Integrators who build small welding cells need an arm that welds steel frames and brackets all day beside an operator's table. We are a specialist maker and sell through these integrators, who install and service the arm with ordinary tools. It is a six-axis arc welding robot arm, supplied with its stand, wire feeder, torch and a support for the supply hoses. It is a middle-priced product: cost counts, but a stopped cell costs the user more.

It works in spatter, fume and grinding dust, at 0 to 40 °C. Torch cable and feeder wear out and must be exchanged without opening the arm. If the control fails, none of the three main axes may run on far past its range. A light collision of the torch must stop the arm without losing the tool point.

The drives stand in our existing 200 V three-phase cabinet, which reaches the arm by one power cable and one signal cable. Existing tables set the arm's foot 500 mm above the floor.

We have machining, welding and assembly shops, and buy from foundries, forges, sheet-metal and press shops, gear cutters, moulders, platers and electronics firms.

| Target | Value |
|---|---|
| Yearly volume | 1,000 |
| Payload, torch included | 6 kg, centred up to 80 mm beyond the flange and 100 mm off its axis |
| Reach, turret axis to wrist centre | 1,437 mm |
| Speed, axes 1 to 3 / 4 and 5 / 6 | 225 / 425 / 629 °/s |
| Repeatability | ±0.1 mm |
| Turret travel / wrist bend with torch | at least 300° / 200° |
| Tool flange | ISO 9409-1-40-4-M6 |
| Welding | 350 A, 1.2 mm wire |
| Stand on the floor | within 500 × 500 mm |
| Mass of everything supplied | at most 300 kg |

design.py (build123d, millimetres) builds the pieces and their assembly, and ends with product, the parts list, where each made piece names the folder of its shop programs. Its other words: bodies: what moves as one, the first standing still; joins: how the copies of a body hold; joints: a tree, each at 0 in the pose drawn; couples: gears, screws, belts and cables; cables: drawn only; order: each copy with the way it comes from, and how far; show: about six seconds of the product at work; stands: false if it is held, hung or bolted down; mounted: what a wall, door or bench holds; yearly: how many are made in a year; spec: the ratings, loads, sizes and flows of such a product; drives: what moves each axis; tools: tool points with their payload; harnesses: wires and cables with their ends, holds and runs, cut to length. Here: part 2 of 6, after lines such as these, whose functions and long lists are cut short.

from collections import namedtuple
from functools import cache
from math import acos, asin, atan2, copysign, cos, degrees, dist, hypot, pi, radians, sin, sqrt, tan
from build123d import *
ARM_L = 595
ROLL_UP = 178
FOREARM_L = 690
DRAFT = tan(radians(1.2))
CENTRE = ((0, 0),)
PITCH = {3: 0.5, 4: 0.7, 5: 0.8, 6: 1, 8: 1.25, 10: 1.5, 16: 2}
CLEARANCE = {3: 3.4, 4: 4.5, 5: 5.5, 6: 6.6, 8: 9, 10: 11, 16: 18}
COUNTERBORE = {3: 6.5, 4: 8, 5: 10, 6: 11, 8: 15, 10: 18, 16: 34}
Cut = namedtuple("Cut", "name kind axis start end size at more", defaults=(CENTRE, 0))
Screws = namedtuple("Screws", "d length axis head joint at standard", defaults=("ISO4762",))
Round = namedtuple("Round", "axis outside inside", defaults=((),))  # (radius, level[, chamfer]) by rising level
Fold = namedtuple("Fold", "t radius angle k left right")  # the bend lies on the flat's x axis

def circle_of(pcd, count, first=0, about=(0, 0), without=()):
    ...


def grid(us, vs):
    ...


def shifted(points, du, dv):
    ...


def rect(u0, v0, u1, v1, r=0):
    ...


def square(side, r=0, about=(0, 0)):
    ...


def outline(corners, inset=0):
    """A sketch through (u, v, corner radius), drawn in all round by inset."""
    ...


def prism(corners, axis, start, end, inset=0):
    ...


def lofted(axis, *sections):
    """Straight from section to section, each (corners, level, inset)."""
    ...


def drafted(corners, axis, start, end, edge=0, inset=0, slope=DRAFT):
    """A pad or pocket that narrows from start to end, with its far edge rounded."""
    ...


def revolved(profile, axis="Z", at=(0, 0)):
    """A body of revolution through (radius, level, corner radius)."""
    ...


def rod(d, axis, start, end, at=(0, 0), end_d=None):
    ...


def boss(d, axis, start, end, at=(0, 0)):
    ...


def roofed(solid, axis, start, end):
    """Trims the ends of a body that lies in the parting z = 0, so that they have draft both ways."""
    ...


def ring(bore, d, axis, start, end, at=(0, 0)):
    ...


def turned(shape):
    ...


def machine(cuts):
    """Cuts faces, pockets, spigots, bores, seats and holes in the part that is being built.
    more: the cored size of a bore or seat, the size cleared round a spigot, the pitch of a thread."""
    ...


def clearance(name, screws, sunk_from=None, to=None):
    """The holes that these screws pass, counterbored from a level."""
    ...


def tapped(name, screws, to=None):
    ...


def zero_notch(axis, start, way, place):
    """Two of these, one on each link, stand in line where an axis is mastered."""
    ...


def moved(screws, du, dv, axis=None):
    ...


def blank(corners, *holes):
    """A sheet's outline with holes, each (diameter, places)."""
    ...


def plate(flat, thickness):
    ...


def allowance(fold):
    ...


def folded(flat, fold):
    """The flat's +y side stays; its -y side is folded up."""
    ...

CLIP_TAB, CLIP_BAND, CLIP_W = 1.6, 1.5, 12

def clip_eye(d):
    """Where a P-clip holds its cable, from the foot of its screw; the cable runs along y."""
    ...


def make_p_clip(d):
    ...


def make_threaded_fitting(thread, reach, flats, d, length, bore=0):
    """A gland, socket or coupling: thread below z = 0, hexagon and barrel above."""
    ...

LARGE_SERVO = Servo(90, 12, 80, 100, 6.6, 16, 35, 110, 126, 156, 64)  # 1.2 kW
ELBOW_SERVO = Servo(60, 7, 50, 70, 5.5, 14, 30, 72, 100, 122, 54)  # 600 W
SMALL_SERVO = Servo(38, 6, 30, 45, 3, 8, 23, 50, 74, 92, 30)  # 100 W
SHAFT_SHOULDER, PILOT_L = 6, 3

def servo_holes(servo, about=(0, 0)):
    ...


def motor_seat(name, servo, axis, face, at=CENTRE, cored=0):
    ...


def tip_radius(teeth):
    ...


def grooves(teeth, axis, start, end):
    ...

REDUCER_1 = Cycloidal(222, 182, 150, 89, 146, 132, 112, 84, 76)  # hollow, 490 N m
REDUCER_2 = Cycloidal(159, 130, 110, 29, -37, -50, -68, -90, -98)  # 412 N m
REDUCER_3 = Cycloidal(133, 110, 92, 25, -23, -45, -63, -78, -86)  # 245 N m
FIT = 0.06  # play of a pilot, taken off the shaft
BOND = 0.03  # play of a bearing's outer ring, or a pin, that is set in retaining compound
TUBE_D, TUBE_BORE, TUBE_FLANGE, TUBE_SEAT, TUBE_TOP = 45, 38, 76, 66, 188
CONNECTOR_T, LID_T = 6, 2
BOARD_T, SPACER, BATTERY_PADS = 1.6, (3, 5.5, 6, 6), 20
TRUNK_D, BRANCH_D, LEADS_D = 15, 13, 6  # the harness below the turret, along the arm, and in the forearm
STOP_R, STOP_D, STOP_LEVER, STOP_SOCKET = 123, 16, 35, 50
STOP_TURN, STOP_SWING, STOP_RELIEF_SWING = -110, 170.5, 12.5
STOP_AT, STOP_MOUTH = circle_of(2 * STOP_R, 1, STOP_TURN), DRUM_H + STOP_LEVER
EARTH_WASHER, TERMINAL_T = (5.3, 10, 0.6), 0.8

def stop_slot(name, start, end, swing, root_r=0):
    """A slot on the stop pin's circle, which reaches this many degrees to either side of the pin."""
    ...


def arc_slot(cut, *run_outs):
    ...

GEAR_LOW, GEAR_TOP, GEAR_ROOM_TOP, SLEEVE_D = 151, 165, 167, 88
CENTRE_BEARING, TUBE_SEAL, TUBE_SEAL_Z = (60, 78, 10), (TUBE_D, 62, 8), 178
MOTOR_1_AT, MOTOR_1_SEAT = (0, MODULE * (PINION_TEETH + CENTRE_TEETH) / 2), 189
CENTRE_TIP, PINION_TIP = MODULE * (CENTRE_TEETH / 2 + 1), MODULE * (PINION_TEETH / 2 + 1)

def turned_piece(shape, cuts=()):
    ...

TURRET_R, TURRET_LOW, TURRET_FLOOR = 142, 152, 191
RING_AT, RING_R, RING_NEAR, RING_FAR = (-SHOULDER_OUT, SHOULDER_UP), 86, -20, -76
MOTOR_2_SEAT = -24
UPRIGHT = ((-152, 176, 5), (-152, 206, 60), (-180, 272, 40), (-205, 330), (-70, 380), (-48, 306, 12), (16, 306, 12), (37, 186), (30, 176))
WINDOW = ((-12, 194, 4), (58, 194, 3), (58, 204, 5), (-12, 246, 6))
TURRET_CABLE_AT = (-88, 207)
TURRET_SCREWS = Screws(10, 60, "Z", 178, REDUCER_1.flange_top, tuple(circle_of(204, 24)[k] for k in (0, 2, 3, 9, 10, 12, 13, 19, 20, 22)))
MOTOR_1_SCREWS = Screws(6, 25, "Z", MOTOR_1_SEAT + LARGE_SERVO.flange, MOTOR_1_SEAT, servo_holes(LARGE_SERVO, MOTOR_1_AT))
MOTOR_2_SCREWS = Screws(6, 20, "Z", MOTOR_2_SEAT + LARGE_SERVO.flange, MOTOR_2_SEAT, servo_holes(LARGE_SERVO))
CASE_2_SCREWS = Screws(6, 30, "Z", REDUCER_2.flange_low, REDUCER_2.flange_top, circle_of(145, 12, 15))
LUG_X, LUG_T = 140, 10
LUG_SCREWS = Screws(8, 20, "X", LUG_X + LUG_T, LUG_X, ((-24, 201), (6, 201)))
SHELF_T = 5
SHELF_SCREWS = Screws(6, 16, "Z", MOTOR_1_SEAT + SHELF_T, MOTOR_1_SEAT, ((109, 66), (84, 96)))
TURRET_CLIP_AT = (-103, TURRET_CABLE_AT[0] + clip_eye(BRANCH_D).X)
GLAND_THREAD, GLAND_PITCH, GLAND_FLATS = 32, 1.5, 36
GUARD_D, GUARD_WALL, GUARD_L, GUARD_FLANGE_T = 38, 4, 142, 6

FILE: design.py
GUARD_FLANGE = ((-29, -29, 28), (46, -29, 7), (46, 29, 7), (-29, 29, 28))
GUARD_SEAT = ((-31, -31, 30), (49, -31, 11), (49, 31, 11), (-31, 31, 30))
GUARD_SCREWS = Screws(5, 16, "Z", MOTOR_1_SEAT + GUARD_FLANGE_T, MOTOR_1_SEAT, grid((39,), (-22, 22)))
GUARD_TOP = GUARD_SCREWS.head + GUARD_L
GUARD_CUTS = [Cut("gland thread", "tap", "Z", GUARD_L, GUARD_L - 12, GLAND_THREAD, CENTRE, GLAND_PITCH)]
TRUNK_GLAND, TRUNK_GRIP = (GLAND_THREAD, 10, GLAND_FLATS, 34, 25, 14), 12
RING_PLUGS = Screws(6, 8, "Z", RING_NEAR, RING_NEAR - 0.5, circle_of(153, 12, without=(0, 3, 7, 8, 9, 10, 11)), "ISO7380")  # close the accessory threads
BUFFER_AT, BUFFER_SEAT, BUFFER = (-52, -6), 305, (20, 13, 6, 12)
GREASE_1, GREASE_2, GREASE_3 = ((56, -24), (58, 14)), ((0, 56), (-56, 0)), ((-30, -41.5), (8, -50))  # nipple and air vent; each drain lies beyond its reducer
STOP_RELIEF = stop_slot("stop pin relief", TURRET_LOW, STOP_MOUTH, STOP_RELIEF_SWING)
TURRET_CUTS = [
    Cut("skirt face", "bore", "Z", REDUCER_1.flange_top - 3, REDUCER_1.flange_top, 232, more=170),
    Cut("reducer seat", "seat", "Z", REDUCER_1.flange_top, REDUCER_1.top + 3, REDUCER_1.body_d),
    Cut("gear room", "bore", "Z", REDUCER_1.top + 3, GEAR_ROOM_TOP, 2 * CENTRE_TIP + 4),
    Cut("bearing seat", "seat", "Z", GEAR_ROOM_TOP, GEAR_ROOM_TOP + CENTRE_BEARING[2], CENTRE_BEARING[1] + BOND),
    Cut("bearing relief", "bore", "Z", GEAR_ROOM_TOP + CENTRE_BEARING[2], TUBE_SEAL_Z, 70),
    Cut("stop pin hole", "ream", "Z", STOP_MOUTH, STOP_MOUTH + STOP_SOCKET, STOP_D, STOP_AT),
    zero_notch("Z", TURRET_LOW, 1, (-TURRET_R, 0)),
    Cut("datum flat", "pocket", "Z", TURRET_LOW - 2, TURRET_LOW + 24, rect(-40, TURRET_R - 2, 40, 170, 11)),
    Cut("motor 1 face", "pocket", "Z", TURRET_FLOOR + 1, MOTOR_1_SEAT, square(94, 8.5, MOTOR_1_AT)),
    *motor_seat("motor 1", LARGE_SERVO, "Z", MOTOR_1_SEAT, (MOTOR_1_AT,)),
    Cut("pinion way", "bore", "Z", MOTOR_1_SEAT - PILOT_L, REDUCER_1.top + 2, 2 * PINION_TIP + 3, (MOTOR_1_AT,)),
    Cut("seal seat", "seat", "Z", TUBE_SEAL_Z, TUBE_SEAL_Z + TUBE_SEAL[2], TUBE_SEAL[1]),
    Cut("tube way", "bore", "Z", TUBE_SEAL_Z + TUBE_SEAL[2], TURRET_FLOOR + 1, TUBE_D + 3),
    Cut("turret screw holes", "drill", "Z", TURRET_SCREWS.joint, TURRET_SCREWS.head + 1, CLEARANCE[10], TURRET_SCREWS.at),
    Cut("turret screw counterbores", "bore", "Z", TURRET_FLOOR + 1, TURRET_SCREWS.head, COUNTERBORE[10], TURRET_SCREWS.at),
    tapped("motor 1 screw", MOTOR_1_SCREWS),
    Cut("guard seat", "pocket", "Z", TURRET_FLOOR + 1, MOTOR_1_SEAT, GUARD_SEAT),
    tapped("guard screw", GUARD_SCREWS),
    Cut("shelf face", "pocket", "Z", TURRET_FLOOR + 1, MOTOR_1_SEAT, ((66, 94, 9), (106, 46, 9), (156, 46, 9), (156, 135, 9), (66, 135, 9))),
    tapped("shelf screw", SHELF_SCREWS),
    Cut("grease port faces", "bore", "Z", TURRET_FLOOR + 1, MOTOR_1_SEAT, 14, GREASE_1),
    Cut("grease ports 1", "tap", "Z", MOTOR_1_SEAT, GEAR_ROOM_TOP, 6, GREASE_1, PITCH[6]),
    Cut("buffer face", "bore", "Z", BUFFER_SEAT + 2, BUFFER_SEAT, 22, (BUFFER_AT,)),
    Cut("buffer thread", "tap", "Z", BUFFER_SEAT, BUFFER_SEAT - 14, 6, (BUFFER_AT,), PITCH[6]),
    Cut("arm side face", "bore", "X", RING_FAR - 5, RING_FAR, 2 * RING_R + 32, (RING_AT,), 150),
    Cut("flange room", "bore", "X", RING_FAR, REDUCER_2.flange_top, REDUCER_2.flange_d + 1, (RING_AT,), 122),
    Cut("reducer 2 seat", "seat", "X", REDUCER_2.flange_top, REDUCER_2.top + 1, REDUCER_2.body_d, (RING_AT,), 50),
    tapped("reducer 2 screw", moved(CASE_2_SCREWS, *RING_AT, "X")),
    zero_notch("X", RING_FAR, 1, (RING_AT[0] - RING_R, RING_AT[1])),
    Cut("pointer threads", "tap", "X", -22, -28, 3, shifted(grid((-RING_R - 3.5,), (-5, 7)), *RING_AT), PITCH[3]),
    Cut("motor 2 face", "bore", "X", RING_NEAR + 2, MOTOR_2_SEAT, 134, (RING_AT,), 50),
    *motor_seat("motor 2", LARGE_SERVO, "X", MOTOR_2_SEAT, (RING_AT,), 50),
    tapped("motor 2 screw", moved(MOTOR_2_SCREWS, *RING_AT, "X"), REDUCER_2.top + 1),
    Cut("grease ports 2", "tap", "X", MOTOR_2_SEAT, REDUCER_2.top + 1, 6, shifted(GREASE_2, *RING_AT), PITCH[6]),
    tapped("accessory", moved(RING_PLUGS, *RING_AT, "X"))._replace(start=RING_NEAR),
    Cut("lug face", "face", "X", LUG_X + 5, LUG_X, rect(-50, TURRET_LOW - 2, 34, 226)),
    tapped("lug screw", LUG_SCREWS),
    Cut("branch clip thread", "tap", "Z", TURRET_FLOOR, TURRET_FLOOR - 10, 5, (TURRET_CLIP_AT,), PITCH[5]),
]


@cache
def turret_skin():
    with BuildPart() as skin:
        skirt = REDUCER_1.flange_top - 2.5
        add(revolved(((0, 146), (87, 146, 3), (88, skirt), (112.5, skirt), (113, TURRET_LOW), (TURRET_R, TURRET_LOW), (TURRET_R - 3, 300), (122, 300), (118, TURRET_FLOOR, 6), (0, TURRET_FLOOR))))
        add(prism(((-60, 272), (10, 272, 60), (150, 212), (150, 310), (-60, 310)), "Y", -150, 150), mode=Mode.SUBTRACT)  # the wall falls toward the motor side
        add(drafted(((-50, -170), (-50, 42), (170, 42), (170, 170), (-170, 170), (-170, -170)), "Z", 310, TURRET_FLOOR), mode=Mode.SUBTRACT)
        add(prism(UPRIGHT, "X", -90, 0) & prism(((-80, 170), (-18.5, 170), (-23, 400), (-75.5, 400)), "Y", -250, 100))
        add(rod(2 * RING_R, "X", RING_FAR - 3, RING_NEAR, RING_AT))
        add(drafted(rect(-74, -152, -36, -118, 4), "Z", 420, 444, 2))  # zero mark lug
        add(drafted(rect(-40, -140, RING_NEAR - 1, -132, 2), "Z", 420, 442, 1))  # its ear
        add([drafted(rect(-34, 333, -22, 359, 3), "Y", -208, -225, 1.5), drafted(rect(-69, 332, -30, 360, 3), "Y", -208, -221, 1.5)])  # pointer pad, and its band across the ring
        add(drafted(rect(130, -46, LUG_X + 4, 30, 5), "Z", TURRET_LOW, 213))  # pad of the lifting lug
        add(drafted(GUARD_SEAT, "Z", TURRET_FLOOR, 310, inset=-2, slope=-DRAFT), mode=Mode.SUBTRACT)  # the upright is hollowed for the guard
    return skin.part


@cache
def turret_room():
    with BuildPart() as room:
        add(revolved(((0, -90), (77, -90), (76.5, -53, 3), (62, -53), (61.5, -39, 3), (25, -39), (25, -10), (0, -10)), "X", RING_AT))
        add(prism(WINDOW, "Y", -160, -100))
        add(rod(30, "X", -90, -10, TURRET_CABLE_AT))
    return room.part


def casting(skin, room, cuts):
    with BuildPart() as piece:
        add(skin)
        if room:
            add(room, mode=Mode.SUBTRACT)
        machine(cuts)
    return piece.part


def make_turret():
    return casting(turret_skin(), [turret_room(), arc_slot(STOP_RELIEF)], TURRET_CUTS)


def guard_flange_flat():
    return blank(GUARD_FLANGE, (GUARD_D - 2 * GUARD_WALL, CENTRE), (CLEARANCE[5], GUARD_SCREWS.at))


def make_guard_flange():
    return plate(guard_flange_flat(), GUARD_FLANGE_T)


def make_guard_tube():
    with BuildPart() as tube:
        add(ring(GUARD_D - 2 * GUARD_WALL, GUARD_D, "Z", 0, GUARD_L))
        machine(GUARD_CUTS)
    return tube.part


def make_trunk_gland():
    with BuildPart() as gland:
        add(make_threaded_fitting(*TRUNK_GLAND))
        add(rod(GLAND_THREAD - 8, "Z", -TRUNK_GLAND[1], TRUNK_GLAND[4] - TRUNK_GRIP), mode=Mode.SUBTRACT)  # only the insert at its top grips
    return gland.part


def lifting_lug_flat():
    edge = ((-42, 172, 4), (26, 172, 4), (24, 272, 50), (58, 318, 26), (6, 350, 26), (-66, 238, 8), (-42, 214, 10))
    return blank(edge, (26, ((17, 310),)), (18, ((-9, 188),)), (CLEARANCE[8], LUG_SCREWS.at), (8, ((-44, 241), (12, 238), (13, 185))))


def make_lifting_lug():
    return plate(lifting_lug_flat(), LUG_T)


def turret_shelf_flat():
    return blank(((72, 94, 4), (108, 52, 4), (152, 52, 6), (152, 84, 6), (108, 130, 6), (72, 130, 6)), (CLEARANCE[6], SHELF_SCREWS.at), (CLEARANCE[6], ((138, 74), (104, 114))))


def make_turret_shelf():
    return plate(turret_shelf_flat(), SHELF_T)


@cache
def make_buffer(d, height, stud, reach):
    with BuildPart() as buffer:
        add(revolved(((0, -reach), (stud / 2, -reach), (stud / 2, 0), (d / 2, 0), (d / 2, height, 2), (0, height))))
    return buffer.part


# ---------------------------------------------------------------- lower arm
ARM_INNER, ARM_PARTING, ARM_FLOOR, ARM_OUTER, ARM_WALL = -82, -90, -98, -136, 16
ARM_REAR = ((69, -68, 66), (72, 120, 150), (96, 220, 200), (95, 455, 700), (62, 655, 56))
ARM_FRONT = ((-66, 655, 50), (-14, 425, 700), (-10, 215, 420), (-69, 25, 80), (-69, -68, 66))
ARM_CHAMFER = 10
HUB_2_R, HUB_2_FACE, HUB_3_R, HUB_3_FACE = 83, -78, 76, -74
ARM_HOLES, ARM_HOLE_D = ((45, 255), (46, 372), (38, 478)), 44
ARM_STOP_AT, ARM_STOP_END, ARM_PAD_AT, ARM_EYE_AT, ARM_EYE_D = (6, 126), -34, (78, 500), (68, 192), 16
CARRIER_2_SCREWS = Screws(10, 30, "Z", -112, REDUCER_2.face, circle_of(84, 9, 30))
CARRIER_3_SCREWS = Screws(10, 30, "Z", -100, REDUCER_3.face, circle_of(68, 6))
ARM_COVER_SCREWS = Screws(5, 10, "Z", ARM_OUTER - LID_T, ARM_OUTER, ((-30, 135), (72, 135), (-7, 300), (91, 300), (-17, 445), (90, 445)), "ISO7380")
ARM_CLIPS, ARM_CLIP_Z = shifted(((45, 195), (45, 315), (42, 428)), -clip_eye(BRANCH_D).X, 0), -106
ARM_EARTH_SCREW = Screws(5, 10, "Z", ARM_CLIP_Z - TERMINAL_T - EARTH_WASHER[2], ARM_CLIP_Z, ((69, 322),))
HUB_FOLD, HUB_BRACKET_H = Fold(5, 5, 90, 0.38, -13, 13), 66
HUB_BRACKET_AT, HUB_BRACKET_ASIDE = grid((6,), (0, -11)), 5.5
CONDUIT_D, CONDUIT_BORE, CLAMP_BORE = 28.5, 23, 11
GUIDE_D = CONDUIT_D + 0.4  # the guide on axis 2 lets the harness turn; the holder on axis 3 clamps it, and lets the conduit turn
ARM_DRAIN_AT = (0, 17)  # in each hub
BRACKET_2_SCREWS = Screws(4, 12, "Z", CARRIER_2_SCREWS.head - HUB_FOLD.t, CARRIER_2_SCREWS.head, HUB_BRACKET_AT)
BRACKET_3_SCREWS = Screws(4, 12, "Z", CARRIER_3_SCREWS.head - HUB_FOLD.t, CARRIER_3_SCREWS.head, HUB_BRACKET_AT)
TOP = ((0, ARM_L),)
ARM_CUTS = [
    Cut("rim", "face", "Z", ARM_OUTER - 3, ARM_OUTER, rect(-72, -72, 104, 660)),
    Cut("shoulder screw face", "bore", "Z", ARM_OUTER, CARRIER_2_SCREWS.head, 108),
    Cut("elbow screw face", "bore", "Z", ARM_OUTER, CARRIER_3_SCREWS.head, 88, TOP),
    *clearance("shoulder screw", CARRIER_2_SCREWS, to=REDUCER_2.face + 2),
    *clearance("elbow screw", moved(CARRIER_3_SCREWS, 0, ARM_L), to=REDUCER_3.face + 2),
    tapped("shoulder bracket", BRACKET_2_SCREWS),
    tapped("elbow bracket", moved(BRACKET_3_SCREWS, 0, ARM_L)),
    *(Cut("drain thread", "tap", "Z", s.head, s.joint + 2, 6, shifted((ARM_DRAIN_AT,), 0, y), PITCH[6]) for s, y in ((CARRIER_2_SCREWS, 0), (CARRIER_3_SCREWS, ARM_L))),
    tapped("cover screw", ARM_COVER_SCREWS),
    Cut("clip pads", "pocket", "Z", ARM_CLIP_Z - 3, ARM_CLIP_Z, rect(-12, -12, 22, 12, 6.5), ARM_CLIPS),
    Cut("earth pad", "bore", "Z", ARM_CLIP_Z - 3, ARM_CLIP_Z, 19, ARM_EARTH_SCREW.at),
    Cut("clip and earth threads", "tap", "Z", ARM_CLIP_Z, ARM_CLIP_Z + 10, 5, ARM_CLIPS + ARM_EARTH_SCREW.at, PITCH[5]),
    Cut("shoulder hub face", "bore", "Z", HUB_2_FACE + 3, HUB_2_FACE, 2 * HUB_2_R + 26, more=120),
    Cut("reducer 2 room", "bore", "Z", HUB_2_FACE, REDUCER_2.low - 2, REDUCER_2.body_d + 2),
    Cut("carrier 2 seat", "seat", "Z", REDUCER_2.low - 2, REDUCER_2.face, REDUCER_2.carrier_d),
    Cut("elbow hub face", "bore", "Z", HUB_3_FACE + 3, HUB_3_FACE, 2 * HUB_3_R + 2, TOP, 100),
    Cut("reducer 3 room", "bore", "Z", HUB_3_FACE, REDUCER_3.low - 2, REDUCER_3.body_d + 2, TOP),
    Cut("carrier 3 seat", "seat", "Z", REDUCER_3.low - 2, REDUCER_3.face, REDUCER_3.carrier_d, TOP),
    Cut("stop boss recess", "bore", "Z", -33, -37, 22, (ARM_STOP_AT,)),
    Cut("transport lock thread", "tap", "Z", -37, -55, 10, (ARM_STOP_AT,), PITCH[10]),
    Cut("lightening holes", "bore", "Z", ARM_INNER + 1, ARM_FLOOR - 1, ARM_HOLE_D, ARM_HOLES),
    Cut("sling hole", "drill", "Z", ARM_INNER + 1, ARM_OUTER, ARM_EYE_D, (ARM_EYE_AT,)),
    zero_notch("Z", HUB_2_FACE, -1, (-HUB_2_R, 0)),
    zero_notch("Z", HUB_3_FACE, -1, (0, ARM_L - HUB_3_R)),
    Cut("pointer threads", "tap", "Z", -80, -88, 4, ((-76.5, -48.5), (-85.5, -30.5)), PITCH[4]),
    Cut("datum flat", "pocket", "Z", HUB_2_FACE + 3, -106, rect(-36, -112, 36, 1.5 - HUB_2_R, 11)),
]


@cache
def arm_skin():
    side = ARM_REAR + ARM_FRONT
    face = ARM_REAR + shifted(ARM_FRONT[:1], 4, 0) + shifted(ARM_FRONT[1:3], ARM_CHAMFER, 0) + ARM_FRONT[3:]
    rim = ARM_OUTER - 2.5
    with BuildPart() as channel:
        add(drafted(side, "Z", rim - 1, ARM_FLOOR, 5, ARM_WALL, 1.5 * DRAFT))
        add([boss(150, "Z", ARM_PARTING, CARRIER_2_SCREWS.head - 2.5), boss(128, "Z", ARM_PARTING, CARRIER_3_SCREWS.head - 2.5, *TOP)], mode=Mode.SUBTRACT)
        add([drafted(shifted(rect(-8, -8, 19, 8, 5), *p), "Z", ARM_FLOOR + 1, ARM_CLIP_Z - 2) for p in ARM_CLIPS], mode=Mode.SUBTRACT)
        add(boss(13, "Z", ARM_FLOOR + 1, ARM_CLIP_Z - 2, *ARM_EARTH_SCREW.at), mode=Mode.SUBTRACT)
        add(boss(ARM_EYE_D + 10, "Z", ARM_FLOOR + 1, rim - 2, ARM_EYE_AT), mode=Mode.SUBTRACT)  # leads a shackle's pin past the harness
    with BuildPart() as skin:
        add(lofted("Z", (side, rim, 1), (side, ARM_PARTING, 0), (face, ARM_INNER, 2)))
        add(revolved(((0, -89), (62, -89, 3), (63, HUB_2_FACE + 2.5), (HUB_2_R - 0.3, HUB_2_FACE + 2.5), (HUB_2_R, ARM_PARTING), (HUB_2_R - 0.3, -104, 5), (60, -116), (0, -116))))
        add(revolved(((0, -78), (52, -78, 2), (53, HUB_3_FACE + 2.5), (HUB_3_R - 0.4, HUB_3_FACE + 2.5), (HUB_3_R, ARM_PARTING), (44, -108), (0, -108)), "Z", *TOP))
        add(revolved(((0, -89), (62, -89, 3), (63, HUB_2_FACE + 2.5), (0, HUB_2_FACE + 2.5))), mode=Mode.SUBTRACT)
        add(channel.part, mode=Mode.SUBTRACT)
        for p in ARM_COVER_SCREWS.at:
            add(revolved(((0, rim), (7, rim), (8, ARM_PARTING), (7.5, ARM_INNER + 1, 2), (0, ARM_INNER + 1)), "Z", p) if p[1] != 300 else boss(11, "Z", ARM_PARTING, rim, p))
        add(revolved(((0, -84), (24, -84), (18, -78, 8), (17, ARM_STOP_END, 2), (0, ARM_STOP_END)), "Z", ARM_STOP_AT))  # beyond the range of axis 2 it meets the buffer, or the turret's front
        add(revolved(((0, ARM_PARTING), (12.5, ARM_PARTING), (12, HUB_3_FACE, 1.5), (0, HUB_3_FACE)), "Z", ARM_PAD_AT))
        lug = ((-60, -50, 2), (-79, -60, 3), (-96, -25, 3), (-77, -16, 2))  # zero mark lug
        add(lofted("Z", (lug, -102, 0.4), (lug, ARM_PARTING, 0), (lug, -80, 0.4)))
    return skin.part


def make_lower_arm():
    return casting(arm_skin(), None, ARM_CUTS)


def arm_cover_flat():
    edge = ((-44, 100, 6), (76, 100, 6), (96, 220, 100), (98, 300, 100), (97, 460, 6), (-27, 460, 6), (-13, 360, 300), (-14, 215, 300))
    return blank(edge, (CLEARANCE[5], ARM_COVER_SCREWS.at), (ARM_EYE_D + 2, (ARM_EYE_AT,)))


def make_arm_cover():
    return plate(arm_cover_flat(), LID_T)


# The bracket's upright stands beside a hinge's axis, so that its guide keeps the harness on that axis.
HUB_UPRIGHT = clip_eye(GUIDE_D).Z + HUB_FOLD.t
HUB_SHIFT = HUB_FOLD.t + HUB_FOLD.radius - allowance(HUB_FOLD) / 2
HUB_CLIP_AT = (clip_eye(GUIDE_D).X - HUB_BRACKET_ASIDE, HUB_BRACKET_H - HUB_SHIFT)
HUB_BRACKET_CUTS = [Cut("clip thread", "tap", "Z", HUB_FOLD.t, 0, 5, (HUB_CLIP_AT,), PITCH[5])]


def hub_bracket_flat():
    x, y = HUB_CLIP_AT
    edge = ((-13, -28, 4), (13, -28, 4), (13, 30, 10), (x + 8, y - 12, 6), (x + 8, y + 8, 4), (-8, y + 8, 4), (-13, 30, 10))
    return blank(edge, (CLEARANCE[4], [(-v - HUB_BRACKET_ASIDE, HUB_SHIFT - HUB_UPRIGHT - u) for u, v in HUB_BRACKET_AT]))


@cache
def make_hub_bracket():
    with BuildPart() as bracket:
        add(folded(hub_bracket_flat(), HUB_FOLD))
        machine(HUB_BRACKET_CUTS)
    return bracket.part


def hub_bracket_seat(web):
    return Location(Plane((-HUB_UPRIGHT, -HUB_BRACKET_ASIDE, web - HUB_SHIFT), (0, -1, 0), (1, 0, 0)))


@cache
def make_harness_guide(bore):
    """A conduit's end can turn in it; its rounded mouth, of this bore, lies toward +y."""
    eye, half = clip_eye(GUIDE_D), CLIP_W / 2
    out = GUIDE_D / 2 + CLIP_BAND - 0.1
    with BuildPart() as guide:
        add(make_p_clip(GUIDE_D))
        add(revolved(((bore / 2, half - 1, 2), (out, half - 1), (out, half + 5, 1), (bore / 2, half + 5, 3)), "Y", (eye.X, eye.Z)))
    return guide.part


# ---------------------------------------------------------------- elbow housing, axes 3 and 4
ELBOW_NEAR, ELBOW_FAR, ELBOW_WALL, ELBOW_FRONT, ELBOW_REAR, ELBOW_DECK = 50, -72, 7, -157, 125, 74
MOTOR_3_SEAT = -12
ELBOW_BOX = ((ELBOW_REAR + 2.5, -79, 14), (ELBOW_REAR + 2.5, ELBOW_DECK + 2.5, 14), (30, ELBOW_DECK + 2.5, 25), (-29, 138, 50))
ELBOW_SIDE = ((-160, 57, 9), (-118, 13.5, 100), (-34, -79, 76), *ELBOW_BOX, (-33, 208, 20), (-108, 238, 30), (-160, 238, 9))
ELBOW_NEAR_SIDE = (*ELBOW_SIDE[:7], (-33, 196, 12), (-108, 210, 30), (-160, 210, 9))
ELBOW_FAR_SIDE = ((-160, 68, 9), (-84, 42, 20), (-72, -79, 72), *ELBOW_BOX, (-33, 184, 12), (-108, 198, 30), (-160, 198, 9))
ROLL_AXIS = ((ROLL_UP, 0),)
COLLAR_R, COLLAR_FACE, ROLL_SEAT, ROLL_REAR = 70, -160, -172, -28
# Hollow strain wave unit of size 25: flange, its thickness, body, depth, output face and its diameter, input end and its diameter, bore
SW_FLANGE, SW_T, SW_BODY, SW_DEPTH, SW_OUT, SW_OUT_D, SW_IN, SW_IN_D, SW_BORE = 110, 12, 90, 25.5, ROLL_SEAT - 19, 85, ROLL_SEAT + 31.5, 38, 29
ROLL_SEAL, ROLL_NOSE_D = (SW_FLANGE, 125, 12), 116  # the seal runs on the unit's hardened and ground flange
ROLL_MOTOR_AT, ROLL_TEETH = (83.8, 2), (50, 34)
MOTOR_PLATE_T, FRONT_COVER_T = 3, 3
# Motor 4 stands on a bridge whose feet slide in a recess of the front wall, to tension the belt
MOTOR_4_SEAT, BRIDGE_SEAT, BRIDGE_WALL, BRIDGE_INSIDE = -116, -150, 4, 19.5
BRIDGE, BRIDGE_SLOTS, BRIDGE_FOOT = rect(-19, -35, 19, 35, 8), grid((-9, 9), (-30, 30)), MOTOR_4_SEAT - BRIDGE_SEAT
CASE_3_SCREWS = Screws(5, 30, "Z", REDUCER_3.flange_low, REDUCER_3.flange_top, circle_of(123, 12, 15))
MOTOR_3_SCREWS = Screws(5, 16, "Z", MOTOR_3_SEAT + ELBOW_SERVO.flange, MOTOR_3_SEAT, servo_holes(ELBOW_SERVO))
ROLL_UNIT_SCREWS = Screws(4, 20, "X", ROLL_SEAT - SW_T, ROLL_SEAT, circle_of(102, 12))
FRONT_COVER_SCREWS = Screws(4, 10, "X", ELBOW_FRONT - FRONT_COVER_T, ELBOW_FRONT, grid((76, 101), (-60, 44)), "ISO7380")
BRIDGE_SCREWS = Screws(4, 10, "X", BRIDGE_SEAT - BRIDGE_WALL, BRIDGE_SEAT, shifted(BRIDGE_SLOTS, *ROLL_MOTOR_AT), "ISO7380")
SMALL_MOTOR_SCREWS = Screws(3, 8, "Z", MOTOR_PLATE_T, 0, servo_holes(SMALL_SERVO), "ISO7380")
MOTOR_3_WINDOW = ((-36, 36, 10), (-36, -28, 8), (-56, -42, 5), (-26, -68, 40), (36, -68, 5), (36, 36, 10))
MOTOR_3_WALL, LEAD_SLOT_Y = 5, -48  # keep fingers and spatter from the roll belt and the board; the motor's leads are laid into the slot
LEAD_SLOT = shifted(rect(30, -5, 54, 5), 0, LEAD_SLOT_Y)
LEAD_SEAL_X, LEAD_SEAL_HOLES = 36, ((6, 7), (3.4, 22))  # a rubber strip closes the slot round the two leads
FRONT_WINDOW = shifted(rect(-21, -25, 21, 25, 3), *ROLL_MOTOR_AT)
JUNCTION_WINDOW = rect(50, -65, 108, 59, 6)
JUNCTION_SCREWS = Screws(4, 8, "Z", ELBOW_NEAR + LID_T, ELBOW_NEAR, grid((45, 114), (-66, 61)), "ISO7380")
JUNCTION_AT, JUNCTION_BOARD, JUNCTION_HOLES, JUNCTION_PADS = (79, -3), (54, 104), grid((-13, 13), (-47, 47)), -12

JUNCTION_POSTS = shifted(JUNCTION_HOLES, *JUNCTION_AT)
JUNCTION_BOARD_SCREWS = Screws(3, 6, "Z", JUNCTION_PADS + SPACER[2] + BOARD_T, JUNCTION_PADS + SPACER[2], JUNCTION_POSTS)
KIDNEY_FLANGE = ((-109, 190, 6), (-112, 108, 70), (-58, 44, 6), (2, 88, 6), (-36, 132, 60), (-39, 190, 6))
KIDNEY_HOOD = ((-101, 179, 20), (-104, 111, 64), (-58, 57, 10), (-12, 91, 10), (-44, 129, 60), (-46, 179, 20))
KIDNEY_T, KIDNEY_TOP = 4, 90
KIDNEY_SCREWS = Screws(4, 10, "Z", ELBOW_NEAR + KIDNEY_T - 0.5, ELBOW_NEAR, ((-102, 183), (-45, 183), (-58, 52), (-6, 88)), "ISO7380")
SIDE_PLATE_SCREWS = Screws(4, 10, "Z", COLLAR_R + LID_T, COLLAR_R, grid((-151, -119), (148, 204)), "ISO7380")
SIDE_PLATE_PLUGS = Screws(5, 10, "Z", COLLAR_R + LID_T, COLLAR_R, grid((-140, -129), (191,)), "ISO7380")
BLANKING_SCREWS = Screws(4, 6, "Z", ELBOW_NEAR, ELBOW_NEAR - 0.5, ((20, 63), (33, 57)), "ISO7380")  # close two spare threads
CHIN_THREAD, CHIN_TURN = Cut("accessory thread", "tap", "X", 79, 67, 6, ((0, -20),), PITCH[6]), -124  # in the rounded underside
REAR_CAP_SCREWS = Screws(4, 8, "X", ROLL_REAR + LID_T, ROLL_REAR, circle_of(46, 3, 0, *ROLL_AXIS), "ISO7380")
FEEDER_FOLD = Fold(4, 4, 90, 0.38, 44, 116)
FEEDER_BRACKET_SCREWS = Screws(6, 14, "Y", ELBOW_DECK + FEEDER_FOLD.t, ELBOW_DECK, grid((54, 76), (-22, 28)))
GLAND_AT, GLAND_FACE = (-128, 83), ELBOW_FAR + 1  # the stop peg meets the lower arm 5 degrees before the gland would, and gives 3 in a run-in
FEEDER_SOCKET_AT = (36, 24)
# A peg in a urethane sleeve meets the lower arm beyond either end of axis 3. The drive's peak torque bends it with 131 N m, 490 MPa;
# the 64 J of a run-in at full speed bend it 11 degrees at 340 N m. Its boss goes on inside the housing, with a rib to the reducer's pot
ELBOW_STOP_AT, ELBOW_STOP_D, ELBOW_STOP_SOCKET, ELBOW_STOP_BOSS = (-94, 42), 14, 55, 32
ELBOW_BUFFER, ELBOW_BUFFER_SEAT = (ELBOW_STOP_D - 0.3, 24, 27), ELBOW_FAR - 1
ELBOW_STOP_PIN = Round("Z", ((ELBOW_STOP_D / 2, ELBOW_BUFFER_SEAT - ELBOW_BUFFER[2], 1), (ELBOW_STOP_D / 2, ELBOW_BUFFER_SEAT + ELBOW_STOP_SOCKET, 1)))
ELBOW_STOP_RIB = ((-101, 36), (-62, 20), (-58, 30), (-97, 46))
ROLL_CLIP_AT = (-72, ROLL_UP - clip_eye(LEADS_D).X)
ROD_AT, ROD_SEAT, ROD_D = (-146, 30), 246, 10
ROD_PAD = rect(-158, 196, -134, ROD_SEAT + 2, 3)
ELBOW_CUTS = [
    Cut("flange room", "bore", "Z", ELBOW_FAR, REDUCER_3.flange_top, REDUCER_3.flange_d + 1, more=100),
    Cut("input gear way", "bore", "Z", REDUCER_3.top - 2, MOTOR_3_SEAT + 3, 32),
    Cut("reducer 3 seat", "seat", "Z", REDUCER_3.flange_top, REDUCER_3.top + 1, REDUCER_3.body_d),
    tapped("reducer 3 screw", CASE_3_SCREWS),
    Cut("motor 3 screw threads", "tap", "Z", REDUCER_3.top + 1, MOTOR_3_SEAT + 2, 5, MOTOR_3_SCREWS.at, PITCH[5]),
    Cut("grease ports", "tap", "Z", REDUCER_3.top + 1, MOTOR_3_SEAT + 2, 6, GREASE_3, PITCH[6]),
    Cut("gland face", "bore", "Z", ELBOW_FAR, GLAND_FACE, 42, (GLAND_AT,)),
    Cut("gland thread", "tap", "Z", GLAND_FACE, ELBOW_FAR + ELBOW_WALL + 3, GLAND_THREAD, (GLAND_AT,), GLAND_PITCH),
    Cut("buffer face", "bore", "Z", ELBOW_BUFFER_SEAT - 3, ELBOW_BUFFER_SEAT, ELBOW_STOP_BOSS + 4, (ELBOW_STOP_AT,)),
    Cut("stop pin hole", "ream", "Z", ELBOW_BUFFER_SEAT, ELBOW_BUFFER_SEAT + ELBOW_STOP_SOCKET, ELBOW_STOP_D, (ELBOW_STOP_AT,)),
    zero_notch("Z", ELBOW_FAR, 1, (0, -HUB_3_R - 1)),
    Cut("kidney cover room", "pocket", "Z", COLLAR_R + 2, ELBOW_NEAR + 2, rect(-113, 130, -89, 222, 11)),
    Cut("cover faces", "pocket", "Z", ELBOW_NEAR + 2, ELBOW_NEAR, ((-113, 214, 9), (-113, 38, 9), (38, 38), (38, -92, 9), (140, -92, 9), (140, 92, 9), (40, 92), (-18, 150), (-18, 214, 9))),
    Cut("side plate face", "face", "Z", COLLAR_R + 3, COLLAR_R, rect(-162, 136, -108, 216)),
    Cut("motor 3 face", "pocket", "Z", MOTOR_3_SEAT + 3, MOTOR_3_SEAT, square(66, 8.5)),
    *motor_seat("motor 3", ELBOW_SERVO, "Z", MOTOR_3_SEAT),
    tapped("junction lid screw", JUNCTION_SCREWS),
    tapped("kidney cover screw", KIDNEY_SCREWS),
    tapped("side plate screw", SIDE_PLATE_SCREWS),
    tapped("accessory", SIDE_PLATE_PLUGS),
    tapped("spare", BLANKING_SCREWS)._replace(start=ELBOW_NEAR),
    Cut("board pads", "bore", "Z", MOTOR_3_SEAT + 3, JUNCTION_PADS, 18, JUNCTION_POSTS),
    Cut("board spacer threads", "tap", "Z", JUNCTION_PADS, JUNCTION_PADS - 7, 3, JUNCTION_POSTS, PITCH[3]),
    Cut("clip pad", "pocket", "Z", 0, -clip_eye(LEADS_D).Z, shifted(square(19, 6.5), *ROLL_CLIP_AT)),
    Cut("roll unit face", "bore", "X", ROLL_SEAT - 5, ROLL_SEAT, ROLL_NOSE_D + 12, ROLL_AXIS, 76),
    Cut("collar face", "spigot", "X", ROLL_SEAT, COLLAR_FACE, ROLL_NOSE_D, ROLL_AXIS, 2 * COLLAR_R + 4),
    zero_notch("X", COLLAR_FACE, 1, (ROLL_UP, -COLLAR_R)),
    Cut("roll unit seat", "seat", "X", ROLL_SEAT, -141, SW_BODY, ROLL_AXIS, SW_BODY - 8),
    tapped("roll unit screw", moved(ROLL_UNIT_SCREWS, ROLL_UP, 0)),
    Cut("front cover face", "pocket", "X", ELBOW_FRONT - 4, ELBOW_FRONT, rect(40, -86, 109, 66, 11)),
    tapped("front cover screw", FRONT_COVER_SCREWS),
    Cut("bridge seat", "pocket", "X", ELBOW_FRONT, BRIDGE_SEAT, rect(-21, -35.5, 21, 35.5, 7), (ROLL_MOTOR_AT,)),
    tapped("bridge screw", BRIDGE_SCREWS, BRIDGE_SEAT + ELBOW_WALL),
    Cut("rear face", "face", "X", ELBOW_REAR + 4, ELBOW_REAR, rect(-80, -75, 80, 54)),
    Cut("feeder socket thread", "tap", "X", ELBOW_REAR, ELBOW_REAR - 8, 16, (FEEDER_SOCKET_AT,), 1.5),
    Cut("rear cap face", "bore", "X", ROLL_REAR + 4, ROLL_REAR, 64, ROLL_AXIS),
    tapped("rear cap screw", REAR_CAP_SCREWS),
    Cut("feeder deck", "pocket", "Y", ELBOW_DECK + 8, ELBOW_DECK, rect(34, -86, 140, 66, 11)),
    tapped("feeder bracket screw", FEEDER_BRACKET_SCREWS),
    Cut("rod face", "bore", "Y", ROD_SEAT + 4, ROD_SEAT, 20, (ROD_AT,)),
    Cut("rod thread", "tap", "Y", ROD_SEAT, ROD_SEAT - 17, ROD_D, (ROD_AT,), PITCH[ROD_D]),
    Cut("clip thread", "tap", "Z", -clip_eye(LEADS_D).Z, -clip_eye(LEADS_D).Z - 10, 5, (ROLL_CLIP_AT,), PITCH[5]),
]


def elbow_body(wall):
    far, near = ELBOW_FAR + wall, ELBOW_NEAR + 1.5 - wall
    return lofted("Z", (ELBOW_FAR_SIDE, far, wall + 4), (ELBOW_FAR_SIDE, far + 3, wall + 1.5), (ELBOW_SIDE, -18, wall + 0.4), (ELBOW_SIDE, 0, wall),
                  (ELBOW_NEAR_SIDE, near - 3, wall + 1), (ELBOW_NEAR_SIDE, near, wall + 3))


@cache
def elbow_skin():
    with BuildPart() as skin:
        add(elbow_body(0))
        add(roofed(revolved(((0, ROLL_SEAT), (COLLAR_R, ROLL_SEAT), (COLLAR_R, -128, 8), (40, -103), (0, -103)), "X", *ROLL_AXIS), "X", COLLAR_FACE - 3.5, -90))
        add([roofed(rod(ROLL_NOSE_D + 5, "X", ROLL_SEAT - 5, -150, *ROLL_AXIS), "X", ROLL_SEAT - 3.2, -140), roofed(rod(58, "X", -50, ROLL_REAR + 5, *ROLL_AXIS), "X", -60, ROLL_REAR + 2.8)])
        add([drafted(rect(-159, 140, -112, 212, 5), "Z", 30, COLLAR_R + 2), drafted(rect(-150, 110, -122, 146, 4), "Z", 46, 61, 2)])  # pad of the side plate, and the step under it
        add(lofted("Z", (ROD_PAD, -14, 0.4), (ROD_PAD, 0, 0), (ROD_PAD, 42, 1)))
        add(boss(ELBOW_STOP_BOSS, "Z", -16, ELBOW_BUFFER_SEAT - 2, ELBOW_STOP_AT))
        add([revolved(((0, 49), (5, 49), (4.5, ELBOW_NEAR + 3.5, 1), (0, ELBOW_NEAR + 3.5)), "Z", p) for p in ((-146, 66), (-124, 48), (-106, 24), (-88, 28), (-80, -4))])
        add(revolved(((0, ELBOW_FAR - 1), (64.5, ELBOW_FAR - 1), (64, -47.5, 3), (52.5, -47.5), (52, -24.5, 3), (0, -24.5))), mode=Mode.SUBTRACT)
    return skin.part


@cache
def elbow_room():
    with BuildPart() as room:
        add(elbow_body(ELBOW_WALL) & prism(((-143, -90), (130, -90), (130, 60), (30, 60), (30, 250), (-143, 250)), "Z", -80, 60))
        add(revolved(((0, -80), (75, -80), (75, MOTOR_3_SEAT + 2, 3), (0, MOTOR_3_SEAT + 2))), mode=Mode.SUBTRACT)  # pot of reducer 3
        add([prism(rect(40, y - 5, 130, y + 5), "Z", -80, JUNCTION_PADS + 2) for y in (JUNCTION_POSTS[0][1], JUNCTION_POSTS[1][1])], mode=Mode.SUBTRACT)
        add([boss(ELBOW_STOP_BOSS - 1, "Z", -80, MOTOR_3_SEAT + 2, ELBOW_STOP_AT), drafted(ELBOW_STOP_RIB, "Z", -80, MOTOR_3_SEAT - 4)], mode=Mode.SUBTRACT)
        add(rod(13, "Z", -80, 2 - clip_eye(LEADS_D).Z, ROLL_CLIP_AT), mode=Mode.SUBTRACT)
        add(prism(MOTOR_3_WINDOW, "Z", MOTOR_3_SEAT - 6, 60, -MOTOR_3_WALL), mode=Mode.SUBTRACT)
        add([prism(MOTOR_3_WINDOW, "Z", MOTOR_3_SEAT + 2, 56), prism(LEAD_SLOT, "Z", -2, 56), prism(JUNCTION_WINDOW, "Z", 30, 56), prism(KIDNEY_HOOD, "Z", 30, 56, 2)])
        add([prism(FRONT_WINDOW, "X", -130, -164), rod(SW_BODY - 5, "X", -138, ROLL_SEAT - 6, *ROLL_AXIS), rod(32, "X", -60, ROLL_REAR + 6, *ROLL_AXIS)])
    return room.part


def make_elbow_housing():
    chin = Rot(0, 0, CHIN_TURN) * rod(CHIN_THREAD.size, "X", CHIN_THREAD.start, CHIN_THREAD.end, *CHIN_THREAD.at)
    return casting(elbow_skin(), [elbow_room(), chin], ELBOW_CUTS)


def make_elbow_stop_pin():
    return turned_piece(ELBOW_STOP_PIN)


def make_elbow_buffer():
    bore, d, length = ELBOW_BUFFER
    with BuildPart() as sleeve:
        add(revolved(((bore / 2, 0), (d / 2, 0), (d / 2, length, 2), (bore / 2, length))))
    return sleeve.part


KIDNEY_CUTS = [
    Cut("joint face", "face", "Z", ELBOW_NEAR - 6, ELBOW_NEAR, rect(-118, 40, 6, 196)),
    Cut("screw holes", "drill", "Z", ELBOW_NEAR, ELBOW_NEAR + KIDNEY_T, CLEARANCE[4], KIDNEY_SCREWS.at),
    Cut("spot faces", "bore", "Z", ELBOW_NEAR + KIDNEY_T + 1, KIDNEY_SCREWS.head, COUNTERBORE[4], KIDNEY_SCREWS.at),
]


@cache
def kidney_skin():
    with BuildPart() as skin:
        add([drafted(KIDNEY_FLANGE, "Z", ELBOW_NEAR - 2, ELBOW_NEAR + KIDNEY_T), drafted(KIDNEY_HOOD, "Z", ELBOW_NEAR, KIDNEY_TOP, 5, slope=3 * DRAFT)])
        fillet(skin.faces().filter_by(Plane.XY).sort_by(Axis.Z)[1].inner_wires()[0].edges(), 2)
    return skin.part


@cache
def kidney_room():
    return drafted(KIDNEY_HOOD, "Z", ELBOW_NEAR - 3, KIDNEY_TOP - KIDNEY_T, 2, KIDNEY_T, 3 * DRAFT)


def make_kidney_cover():
    return casting(kidney_skin(), kidney_room(), KIDNEY_CUTS)


def junction_lid_flat():
    return blank(rect(39, -73, 121, 69, 6), (CLEARANCE[4], JUNCTION_SCREWS.at))


def side_plate_flat():
    return blank(rect(-158, 141, -112, 211, 4), (CLEARANCE[4], SIDE_PLATE_SCREWS.at), (CLEARANCE[5], SIDE_PLATE_PLUGS.at))


def rear_cap_flat():  # closes the hole by which the wrist harness is drawn in
    with BuildSketch() as flat:
        with Locations(*ROLL_AXIS):
            Circle(29)
        with Locations(*REAR_CAP_SCREWS.at):
            Circle(CLEARANCE[4] / 2, mode=Mode.SUBTRACT)
    return flat.sketch.face()


def slotted(flat, places, angle):
    """Slots for M4 screws, in which a motor slides to tension its belt."""
    with BuildSketch() as slots:
        add(flat)
        with Locations(*places):
            SlotOverall(7.5, CLEARANCE[4], angle, mode=Mode.SUBTRACT)
    return slots.sketch.face()


def front_cover_flat():
    return blank(((69, -68, 4), (107, -68, 4), (107, 50, 4), (59, 50, 4), (59, -22, 20)), (CLEARANCE[4], FRONT_COVER_SCREWS.at))


def lead_seal_flat():
    """Slit from below, so that it goes on over the leads; the slot squeezes it shut."""
    strip = blank(shifted(rect(-5.9, -2, 5.9, ELBOW_NEAR + 0.5, 1), LEAD_SLOT_Y, 0), *((d, ((LEAD_SLOT_Y, z),)) for d, z in LEAD_SEAL_HOLES))
    return (strip - outline(shifted(rect(-0.3, -3, 0.3, LEAD_SEAL_HOLES[-1][1]), LEAD_SLOT_Y, 0))).face()


def make_lead_seal():
    return plate(lead_seal_flat(), MOTOR_3_WALL)


def make_junction_lid():
    return plate(junction_lid_flat(), LID_T)


def make_side_plate():
    return plate(side_plate_flat(), LID_T)


def make_rear_cap():
    return plate(rear_cap_flat(), LID_T)


def make_front_cover():
    return plate(front_cover_flat(), FRONT_COVER_T)


BRIDGE_TOP = BRIDGE_FOOT + BRIDGE_WALL
BRIDGE_CUTS = [
    Cut("pulley room", "pocket", "Z", BRIDGE_TOP, MOTOR_PLATE_T, rect(-31, -BRIDGE_INSIDE, 31, BRIDGE_INSIDE, 9)),
    Cut("slots", "pocket", "Z", BRIDGE_TOP, BRIDGE_FOOT - 0.5, rect(-3.75, -2.25, 3.75, 2.25, 1.9), BRIDGE_SLOTS),
    Cut("feet", "pocket", "Z", 0, BRIDGE_FOOT, rect(-31, -12, 31, 12, 9), grid((0,), (-BRIDGE_INSIDE - BRIDGE_WALL - 12, BRIDGE_INSIDE + BRIDGE_WALL + 12))),
    Cut("motor seat", "seat", "Z", 0, MOTOR_PLATE_T + 0.5, SMALL_SERVO.pilot),
    Cut("motor screw holes", "drill", "Z", 0, MOTOR_PLATE_T, CLEARANCE[3], SMALL_MOTOR_SCREWS.at),
]


def make_roll_motor_bridge():
    return milled(BRIDGE, "Z", 0, BRIDGE_TOP, BRIDGE_CUTS)


# ---------------------------------------------------------------- roll shaft and neck
ROLL_FLANGE_X, LINER_D, LINER_BORE, LINER_END, LINER_NOSE = SW_OUT - 8, 26, 22, -122, -292
NECK_REAR, NECK_FRONT, NECK_DRUM_R, NECK_PILOT, NECK_R, ROOT_R, ROOT_SPIGOT = ROLL_FLANGE_X + 3, -336, 66, 120, 46, 60, (108, 3)
ROLL_SEAL_X = ROLL_SEAT - 0.5
ROLL_OUTPUT_SCREWS = Screws(4, 16, "X", ROLL_FLANGE_X, SW_OUT, circle_of(77, 12))
ROLL_DOWEL, ROLL_DOWEL_AT, NECK_DOWEL_AT = (4, 12), circle_of(77, 1, 15), ((-53.5, 0),)
ROLL_PULLEY_SCREWS = Screws(3, 14, "X", SW_IN + 10.5, SW_IN, circle_of(33.5, 6))
NECK_SCREWS = Screws(6, 16, "X", ROLL_FLANGE_X - 8, ROLL_FLANGE_X, circle_of(107, 4, 45))
ROOT_SCREWS = Screws(6, 45, "X", -366, NECK_FRONT + ROOT_SPIGOT[1], circle_of(56, 4, 45, without=(2,)))
LOW_ROOT_SCREW = Screws(6, 35, "X", -359, ROOT_SCREWS.joint, ((-45, -15),))  # the fourth stands below the rib, where a straight driver reaches it
ROOT_DOWEL_AT, ROOT_DOWEL = ((-40, 0),), (6, 16)
GROMMET_AT, GROMMET_D, NECK_WALL_X, NECK_BORE, FOREARM_BORE = (36, 0), 18, -320, 74, 36
ROLL_SHAFT = Round("X", ((NECK_PILOT / 2 - FIT / 2, ROLL_FLANGE_X, 0.5), (NECK_PILOT / 2 - FIT / 2, NECK_REAR + 0.3), (NECK_DRUM_R, NECK_REAR + 0.3, 0.5), (NECK_DRUM_R, COLLAR_FACE - 1, 0.5)),
                   ((LINER_D / 2, ROLL_FLANGE_X, 0.5), (LINER_D / 2, SW_OUT), (SW_OUT_D / 2, SW_OUT), (SW_OUT_D / 2, SW_OUT + 2, 0.4), (59, SW_OUT + 2), (59, ROLL_SEAL_X - ROLL_SEAL[2]),
                    (ROLL_SEAL[1] / 2, ROLL_SEAL_X - ROLL_SEAL[2]), (ROLL_SEAL[1] / 2, COLLAR_FACE - 1, 1)))
ROLL_SHAFT_CUTS = [*clearance("output screw", ROLL_OUTPUT_SCREWS), tapped("neck screw", NECK_SCREWS, SW_OUT + 2),
                   Cut("dowel holes", "ream", "X", ROLL_FLANGE_X, SW_OUT + 3, ROLL_DOWEL[0], ROLL_DOWEL_AT + NECK_DOWEL_AT), zero_notch("X", COLLAR_FACE - 1, -1, (0, -NECK_DRUM_R))]
# The liner keeps the wrist harness off the reducer's input, and on the axis as far as the front of the neck.
# Its tight seat centres it; a barb snaps in behind the roll shaft's wall, and holds it when the acetal has crept or is cold
LINER_SEAT_R, LINER_BARB_R, LINER_BARB_X = LINER_D / 2 + 0.04, LINER_D / 2 + 0.35, SW_OUT + 0.2
ROLL_LINER = Round("X", ((16, LINER_NOSE, 0.5), (16, ROLL_FLANGE_X), (LINER_SEAT_R, ROLL_FLANGE_X), (LINER_SEAT_R, LINER_BARB_X), (LINER_BARB_R, LINER_BARB_X),
                         (LINER_BARB_R, LINER_BARB_X + 1), (LINER_D / 2 - 0.2, LINER_BARB_X + 3), (LINER_D / 2 - 0.2, LINER_END, 0.4)),
                   ((LINER_BORE / 2, LINER_NOSE, 3), (LINER_BORE / 2, LINER_END, 0.6)))
ROLL_PULLEY = Round("X", ((tip_radius(ROLL_TEETH[0]), SW_IN - 2), (tip_radius(ROLL_TEETH[0]), ROLL_PULLEY_SCREWS.head)),
                    ((SW_IN_D / 2, SW_IN - 2, 0.4), (SW_IN_D / 2, SW_IN), (LINER_D / 2 + 0.3, SW_IN), (LINER_D / 2 + 0.3, ROLL_PULLEY_SCREWS.head)))
ROLL_PULLEY_CUTS = [*clearance("screw", ROLL_PULLEY_SCREWS), grooves(ROLL_TEETH[0], "X", ROLL_PULLEY_SCREWS.head, SW_IN + 1)]
NECK_CUTS = [
    Cut("rear face", "bore", "X", NECK_REAR + 5, NECK_REAR, 2 * NECK_DRUM_R + 16, more=NECK_BORE - 2),
    Cut("shaft seat", "seat", "X", NECK_REAR, ROLL_FLANGE_X, NECK_PILOT, more=NECK_BORE - 2),
    Cut("room for screw heads", "bore", "X", ROLL_FLANGE_X, ROLL_FLANGE_X - 4.5, 86, more=NECK_BORE - 2),
    Cut("rear dowel hole", "drill", "X", ROLL_FLANGE_X, ROLL_FLANGE_X - 5, ROLL_DOWEL[0] + 0.1, NECK_DOWEL_AT),
    Cut("front face", "bore", "X", NECK_FRONT - 4, NECK_FRONT, 2 * ROOT_R + 2),
    Cut("forearm seat", "seat", "X", NECK_FRONT, ROOT_SCREWS.joint, ROOT_SPIGOT[0]),
    tapped("forearm screw", ROOT_SCREWS, NECK_WALL_X),
    tapped("low forearm screw", LOW_ROOT_SCREW),
    Cut("driver holes", "drill", "X", NECK_FRONT, NECK_WALL_X + 5, 8, NECK_SCREWS.at),  # in line with the neck screws; the forearm covers them
    Cut("dowel hole", "ream", "X", ROOT_SCREWS.joint, ROOT_SCREWS.joint + ROOT_DOWEL[1] / 2, ROOT_DOWEL[0], ROOT_DOWEL_AT),
    Cut("grommet hole", "drill", "X", ROOT_SCREWS.joint, NECK_WALL_X + 1, GROMMET_D, (GROMMET_AT,)),
    Cut("screw holes", "drill", "X", ROLL_FLANGE_X, NECK_SCREWS.head - 2, CLEARANCE[6], NECK_SCREWS.at),
    *(Cut("screw pockets", "pocket", "Z", side * 66, side * 31, rect(NECK_SCREWS.head - 24, 0, NECK_SCREWS.head, 44, 4.2), ((0, 28), (0, -72))) for side in (1, -1)),
]


def make_roll_unit_housing():
    with BuildPart() as housing:
        add(turned(Round("X", ((SW_FLANGE / 2, ROLL_SEAT - SW_T, 0.5), (SW_FLANGE / 2, ROLL_SEAT), (SW_BODY / 2 - FIT / 2, ROLL_SEAT), (SW_BODY / 2 - FIT / 2, ROLL_SEAT + SW_DEPTH, 0.8)))))
        add([rod(SW_OUT_D + 0.1, "X", SW_OUT, ROLL_SEAT - 2), rod(SW_BORE + 5.2, "X", SW_OUT, SW_IN)], mode=Mode.SUBTRACT)
        machine(clearance("screw", ROLL_UNIT_SCREWS))
    return housing.part


def make_roll_unit_output():
    with BuildPart() as output:
        add(ring(SW_BORE + 5.2, SW_OUT_D - FIT, "X", SW_OUT, ROLL_SEAT - 2.1))
        machine([tapped("screw", ROLL_OUTPUT_SCREWS), Cut("dowel hole", "ream", "X", SW_OUT, SW_OUT + 6, ROLL_DOWEL[0] + 0.02, ROLL_DOWEL_AT)])
    return output.part


def make_roll_unit_input():
    with BuildPart() as shaft:
        add([ring(SW_BORE, SW_BORE + 5, "X", SW_OUT + 0.5, SW_IN), ring(SW_BORE, SW_IN_D - FIT, "X", ROLL_SEAT + SW_DEPTH + 0.1, SW_IN)])
        machine([tapped("screw", ROLL_PULLEY_SCREWS)])
    return shaft.part


def make_roll_shaft():
    return turned_piece(ROLL_SHAFT, ROLL_SHAFT_CUTS)


def make_roll_liner():
    return turned_piece(ROLL_LINER)


def make_roll_pulley():
    return turned_piece(ROLL_PULLEY, ROLL_PULLEY_CUTS)


@cache
def neck_skin():
    rear, front = NECK_REAR + 3.5, NECK_FRONT - 3.5
    with BuildPart() as skin:
        body = revolved(((0, rear + 1), (NECK_DRUM_R, rear + 1), (NECK_DRUM_R, -204, 3), (NECK_R, -220, 22), (NECK_R, -316, 8), (ROOT_R, -323, 2), (ROOT_R, front - 1), (0, front - 1)), "X")
        add(roofed(body, "X", rear, front))
        add(prism(((30, -15), (57.6, -15, 5), (58, 0), (57.6, 15, 5), (30, 15)), "X", -326, -204))  # channel of the wrist motors' leads
    return skin.part


@cache
def neck_room():
    with BuildPart() as room:
        add(revolved(((0, NECK_REAR + 7), (NECK_BORE / 2, NECK_REAR + 7), (NECK_BORE / 2, NECK_WALL_X, 4),
                      (FOREARM_BORE / 2, NECK_WALL_X), (FOREARM_BORE / 2, NECK_FRONT - 7), (0, NECK_FRONT - 7)), "X"))
        add(prism(rect(25, -9.5, 50, 9.5, 4), "X", NECK_WALL_X, -222))
    return room.part


def make_neck():
    return casting(neck_skin(), neck_room(), NECK_CUTS)


def make_bore_plug():  # keeps spatter out of neck and elbow; its ribs take up the scatter of the cored hole
    with BuildPart() as plug:
        add([rod(FOREARM_BORE - 3, "Z", 0, 10), *(rod(FOREARM_BORE + 1.5, "Z", z, z + 1.5) for z in (1, 4, 7))])
        add(rod(FOREARM_BORE - 9, "Z", 3, 10), mode=Mode.SUBTRACT)
    return plug.part


def make_grommet():  # slit, so that it goes on after the plugs have passed its hole
    with BuildPart() as grommet:
        add([ring(LEADS_D, GROMMET_D + 0.3, "Z", 0, -8), ring(LEADS_D, GROMMET_D + 2, "Z", 0, 1.5)])
    return grommet.part


# ---------------------------------------------------------------- forearm and axis 5
BEAM_INNER, BEAM_FLOOR, BEAM_RIM, BEAM_PARTING, NOSE_FACE, NOSE_R, CREASE_X = -27, -35, -68, -70, -55, 41, -592
NOSE_AT = ((-FOREARM_L, 0),)
BEAM = ((-FOREARM_L - NOSE_R, -NOSE_R, 40), (-664, -NOSE_R, 40), (-600, -16, 80), (-452, -29, 30), (-428, -45, 30), (-349, -48, 6), (-349, 76, 12), (-462, 76, 60), (-590, 58, 100), (-670, NOSE_R, 100), (-FOREARM_L - NOSE_R, NOSE_R, 40))
BELT_ROOM = ((-580, -9, 5), (-448, -22, 20), (-426, -38, 20), (-366, -40, 6), (-366, 68, 6), (-462, 69, 40), (-580, 50, 5))
MOTOR_BOX, MOTOR_ROOM, BOX_LID = ((-463, 27, 4), (-346, 27, 4), (-346, 80, 14), (-463, 80, 4)), ((-455, 32.5, 3), (-355, 32.5, 3), (-355, 73.5, 8), (-455, 73.5, 3)), 48
BOX_BLEND = 7
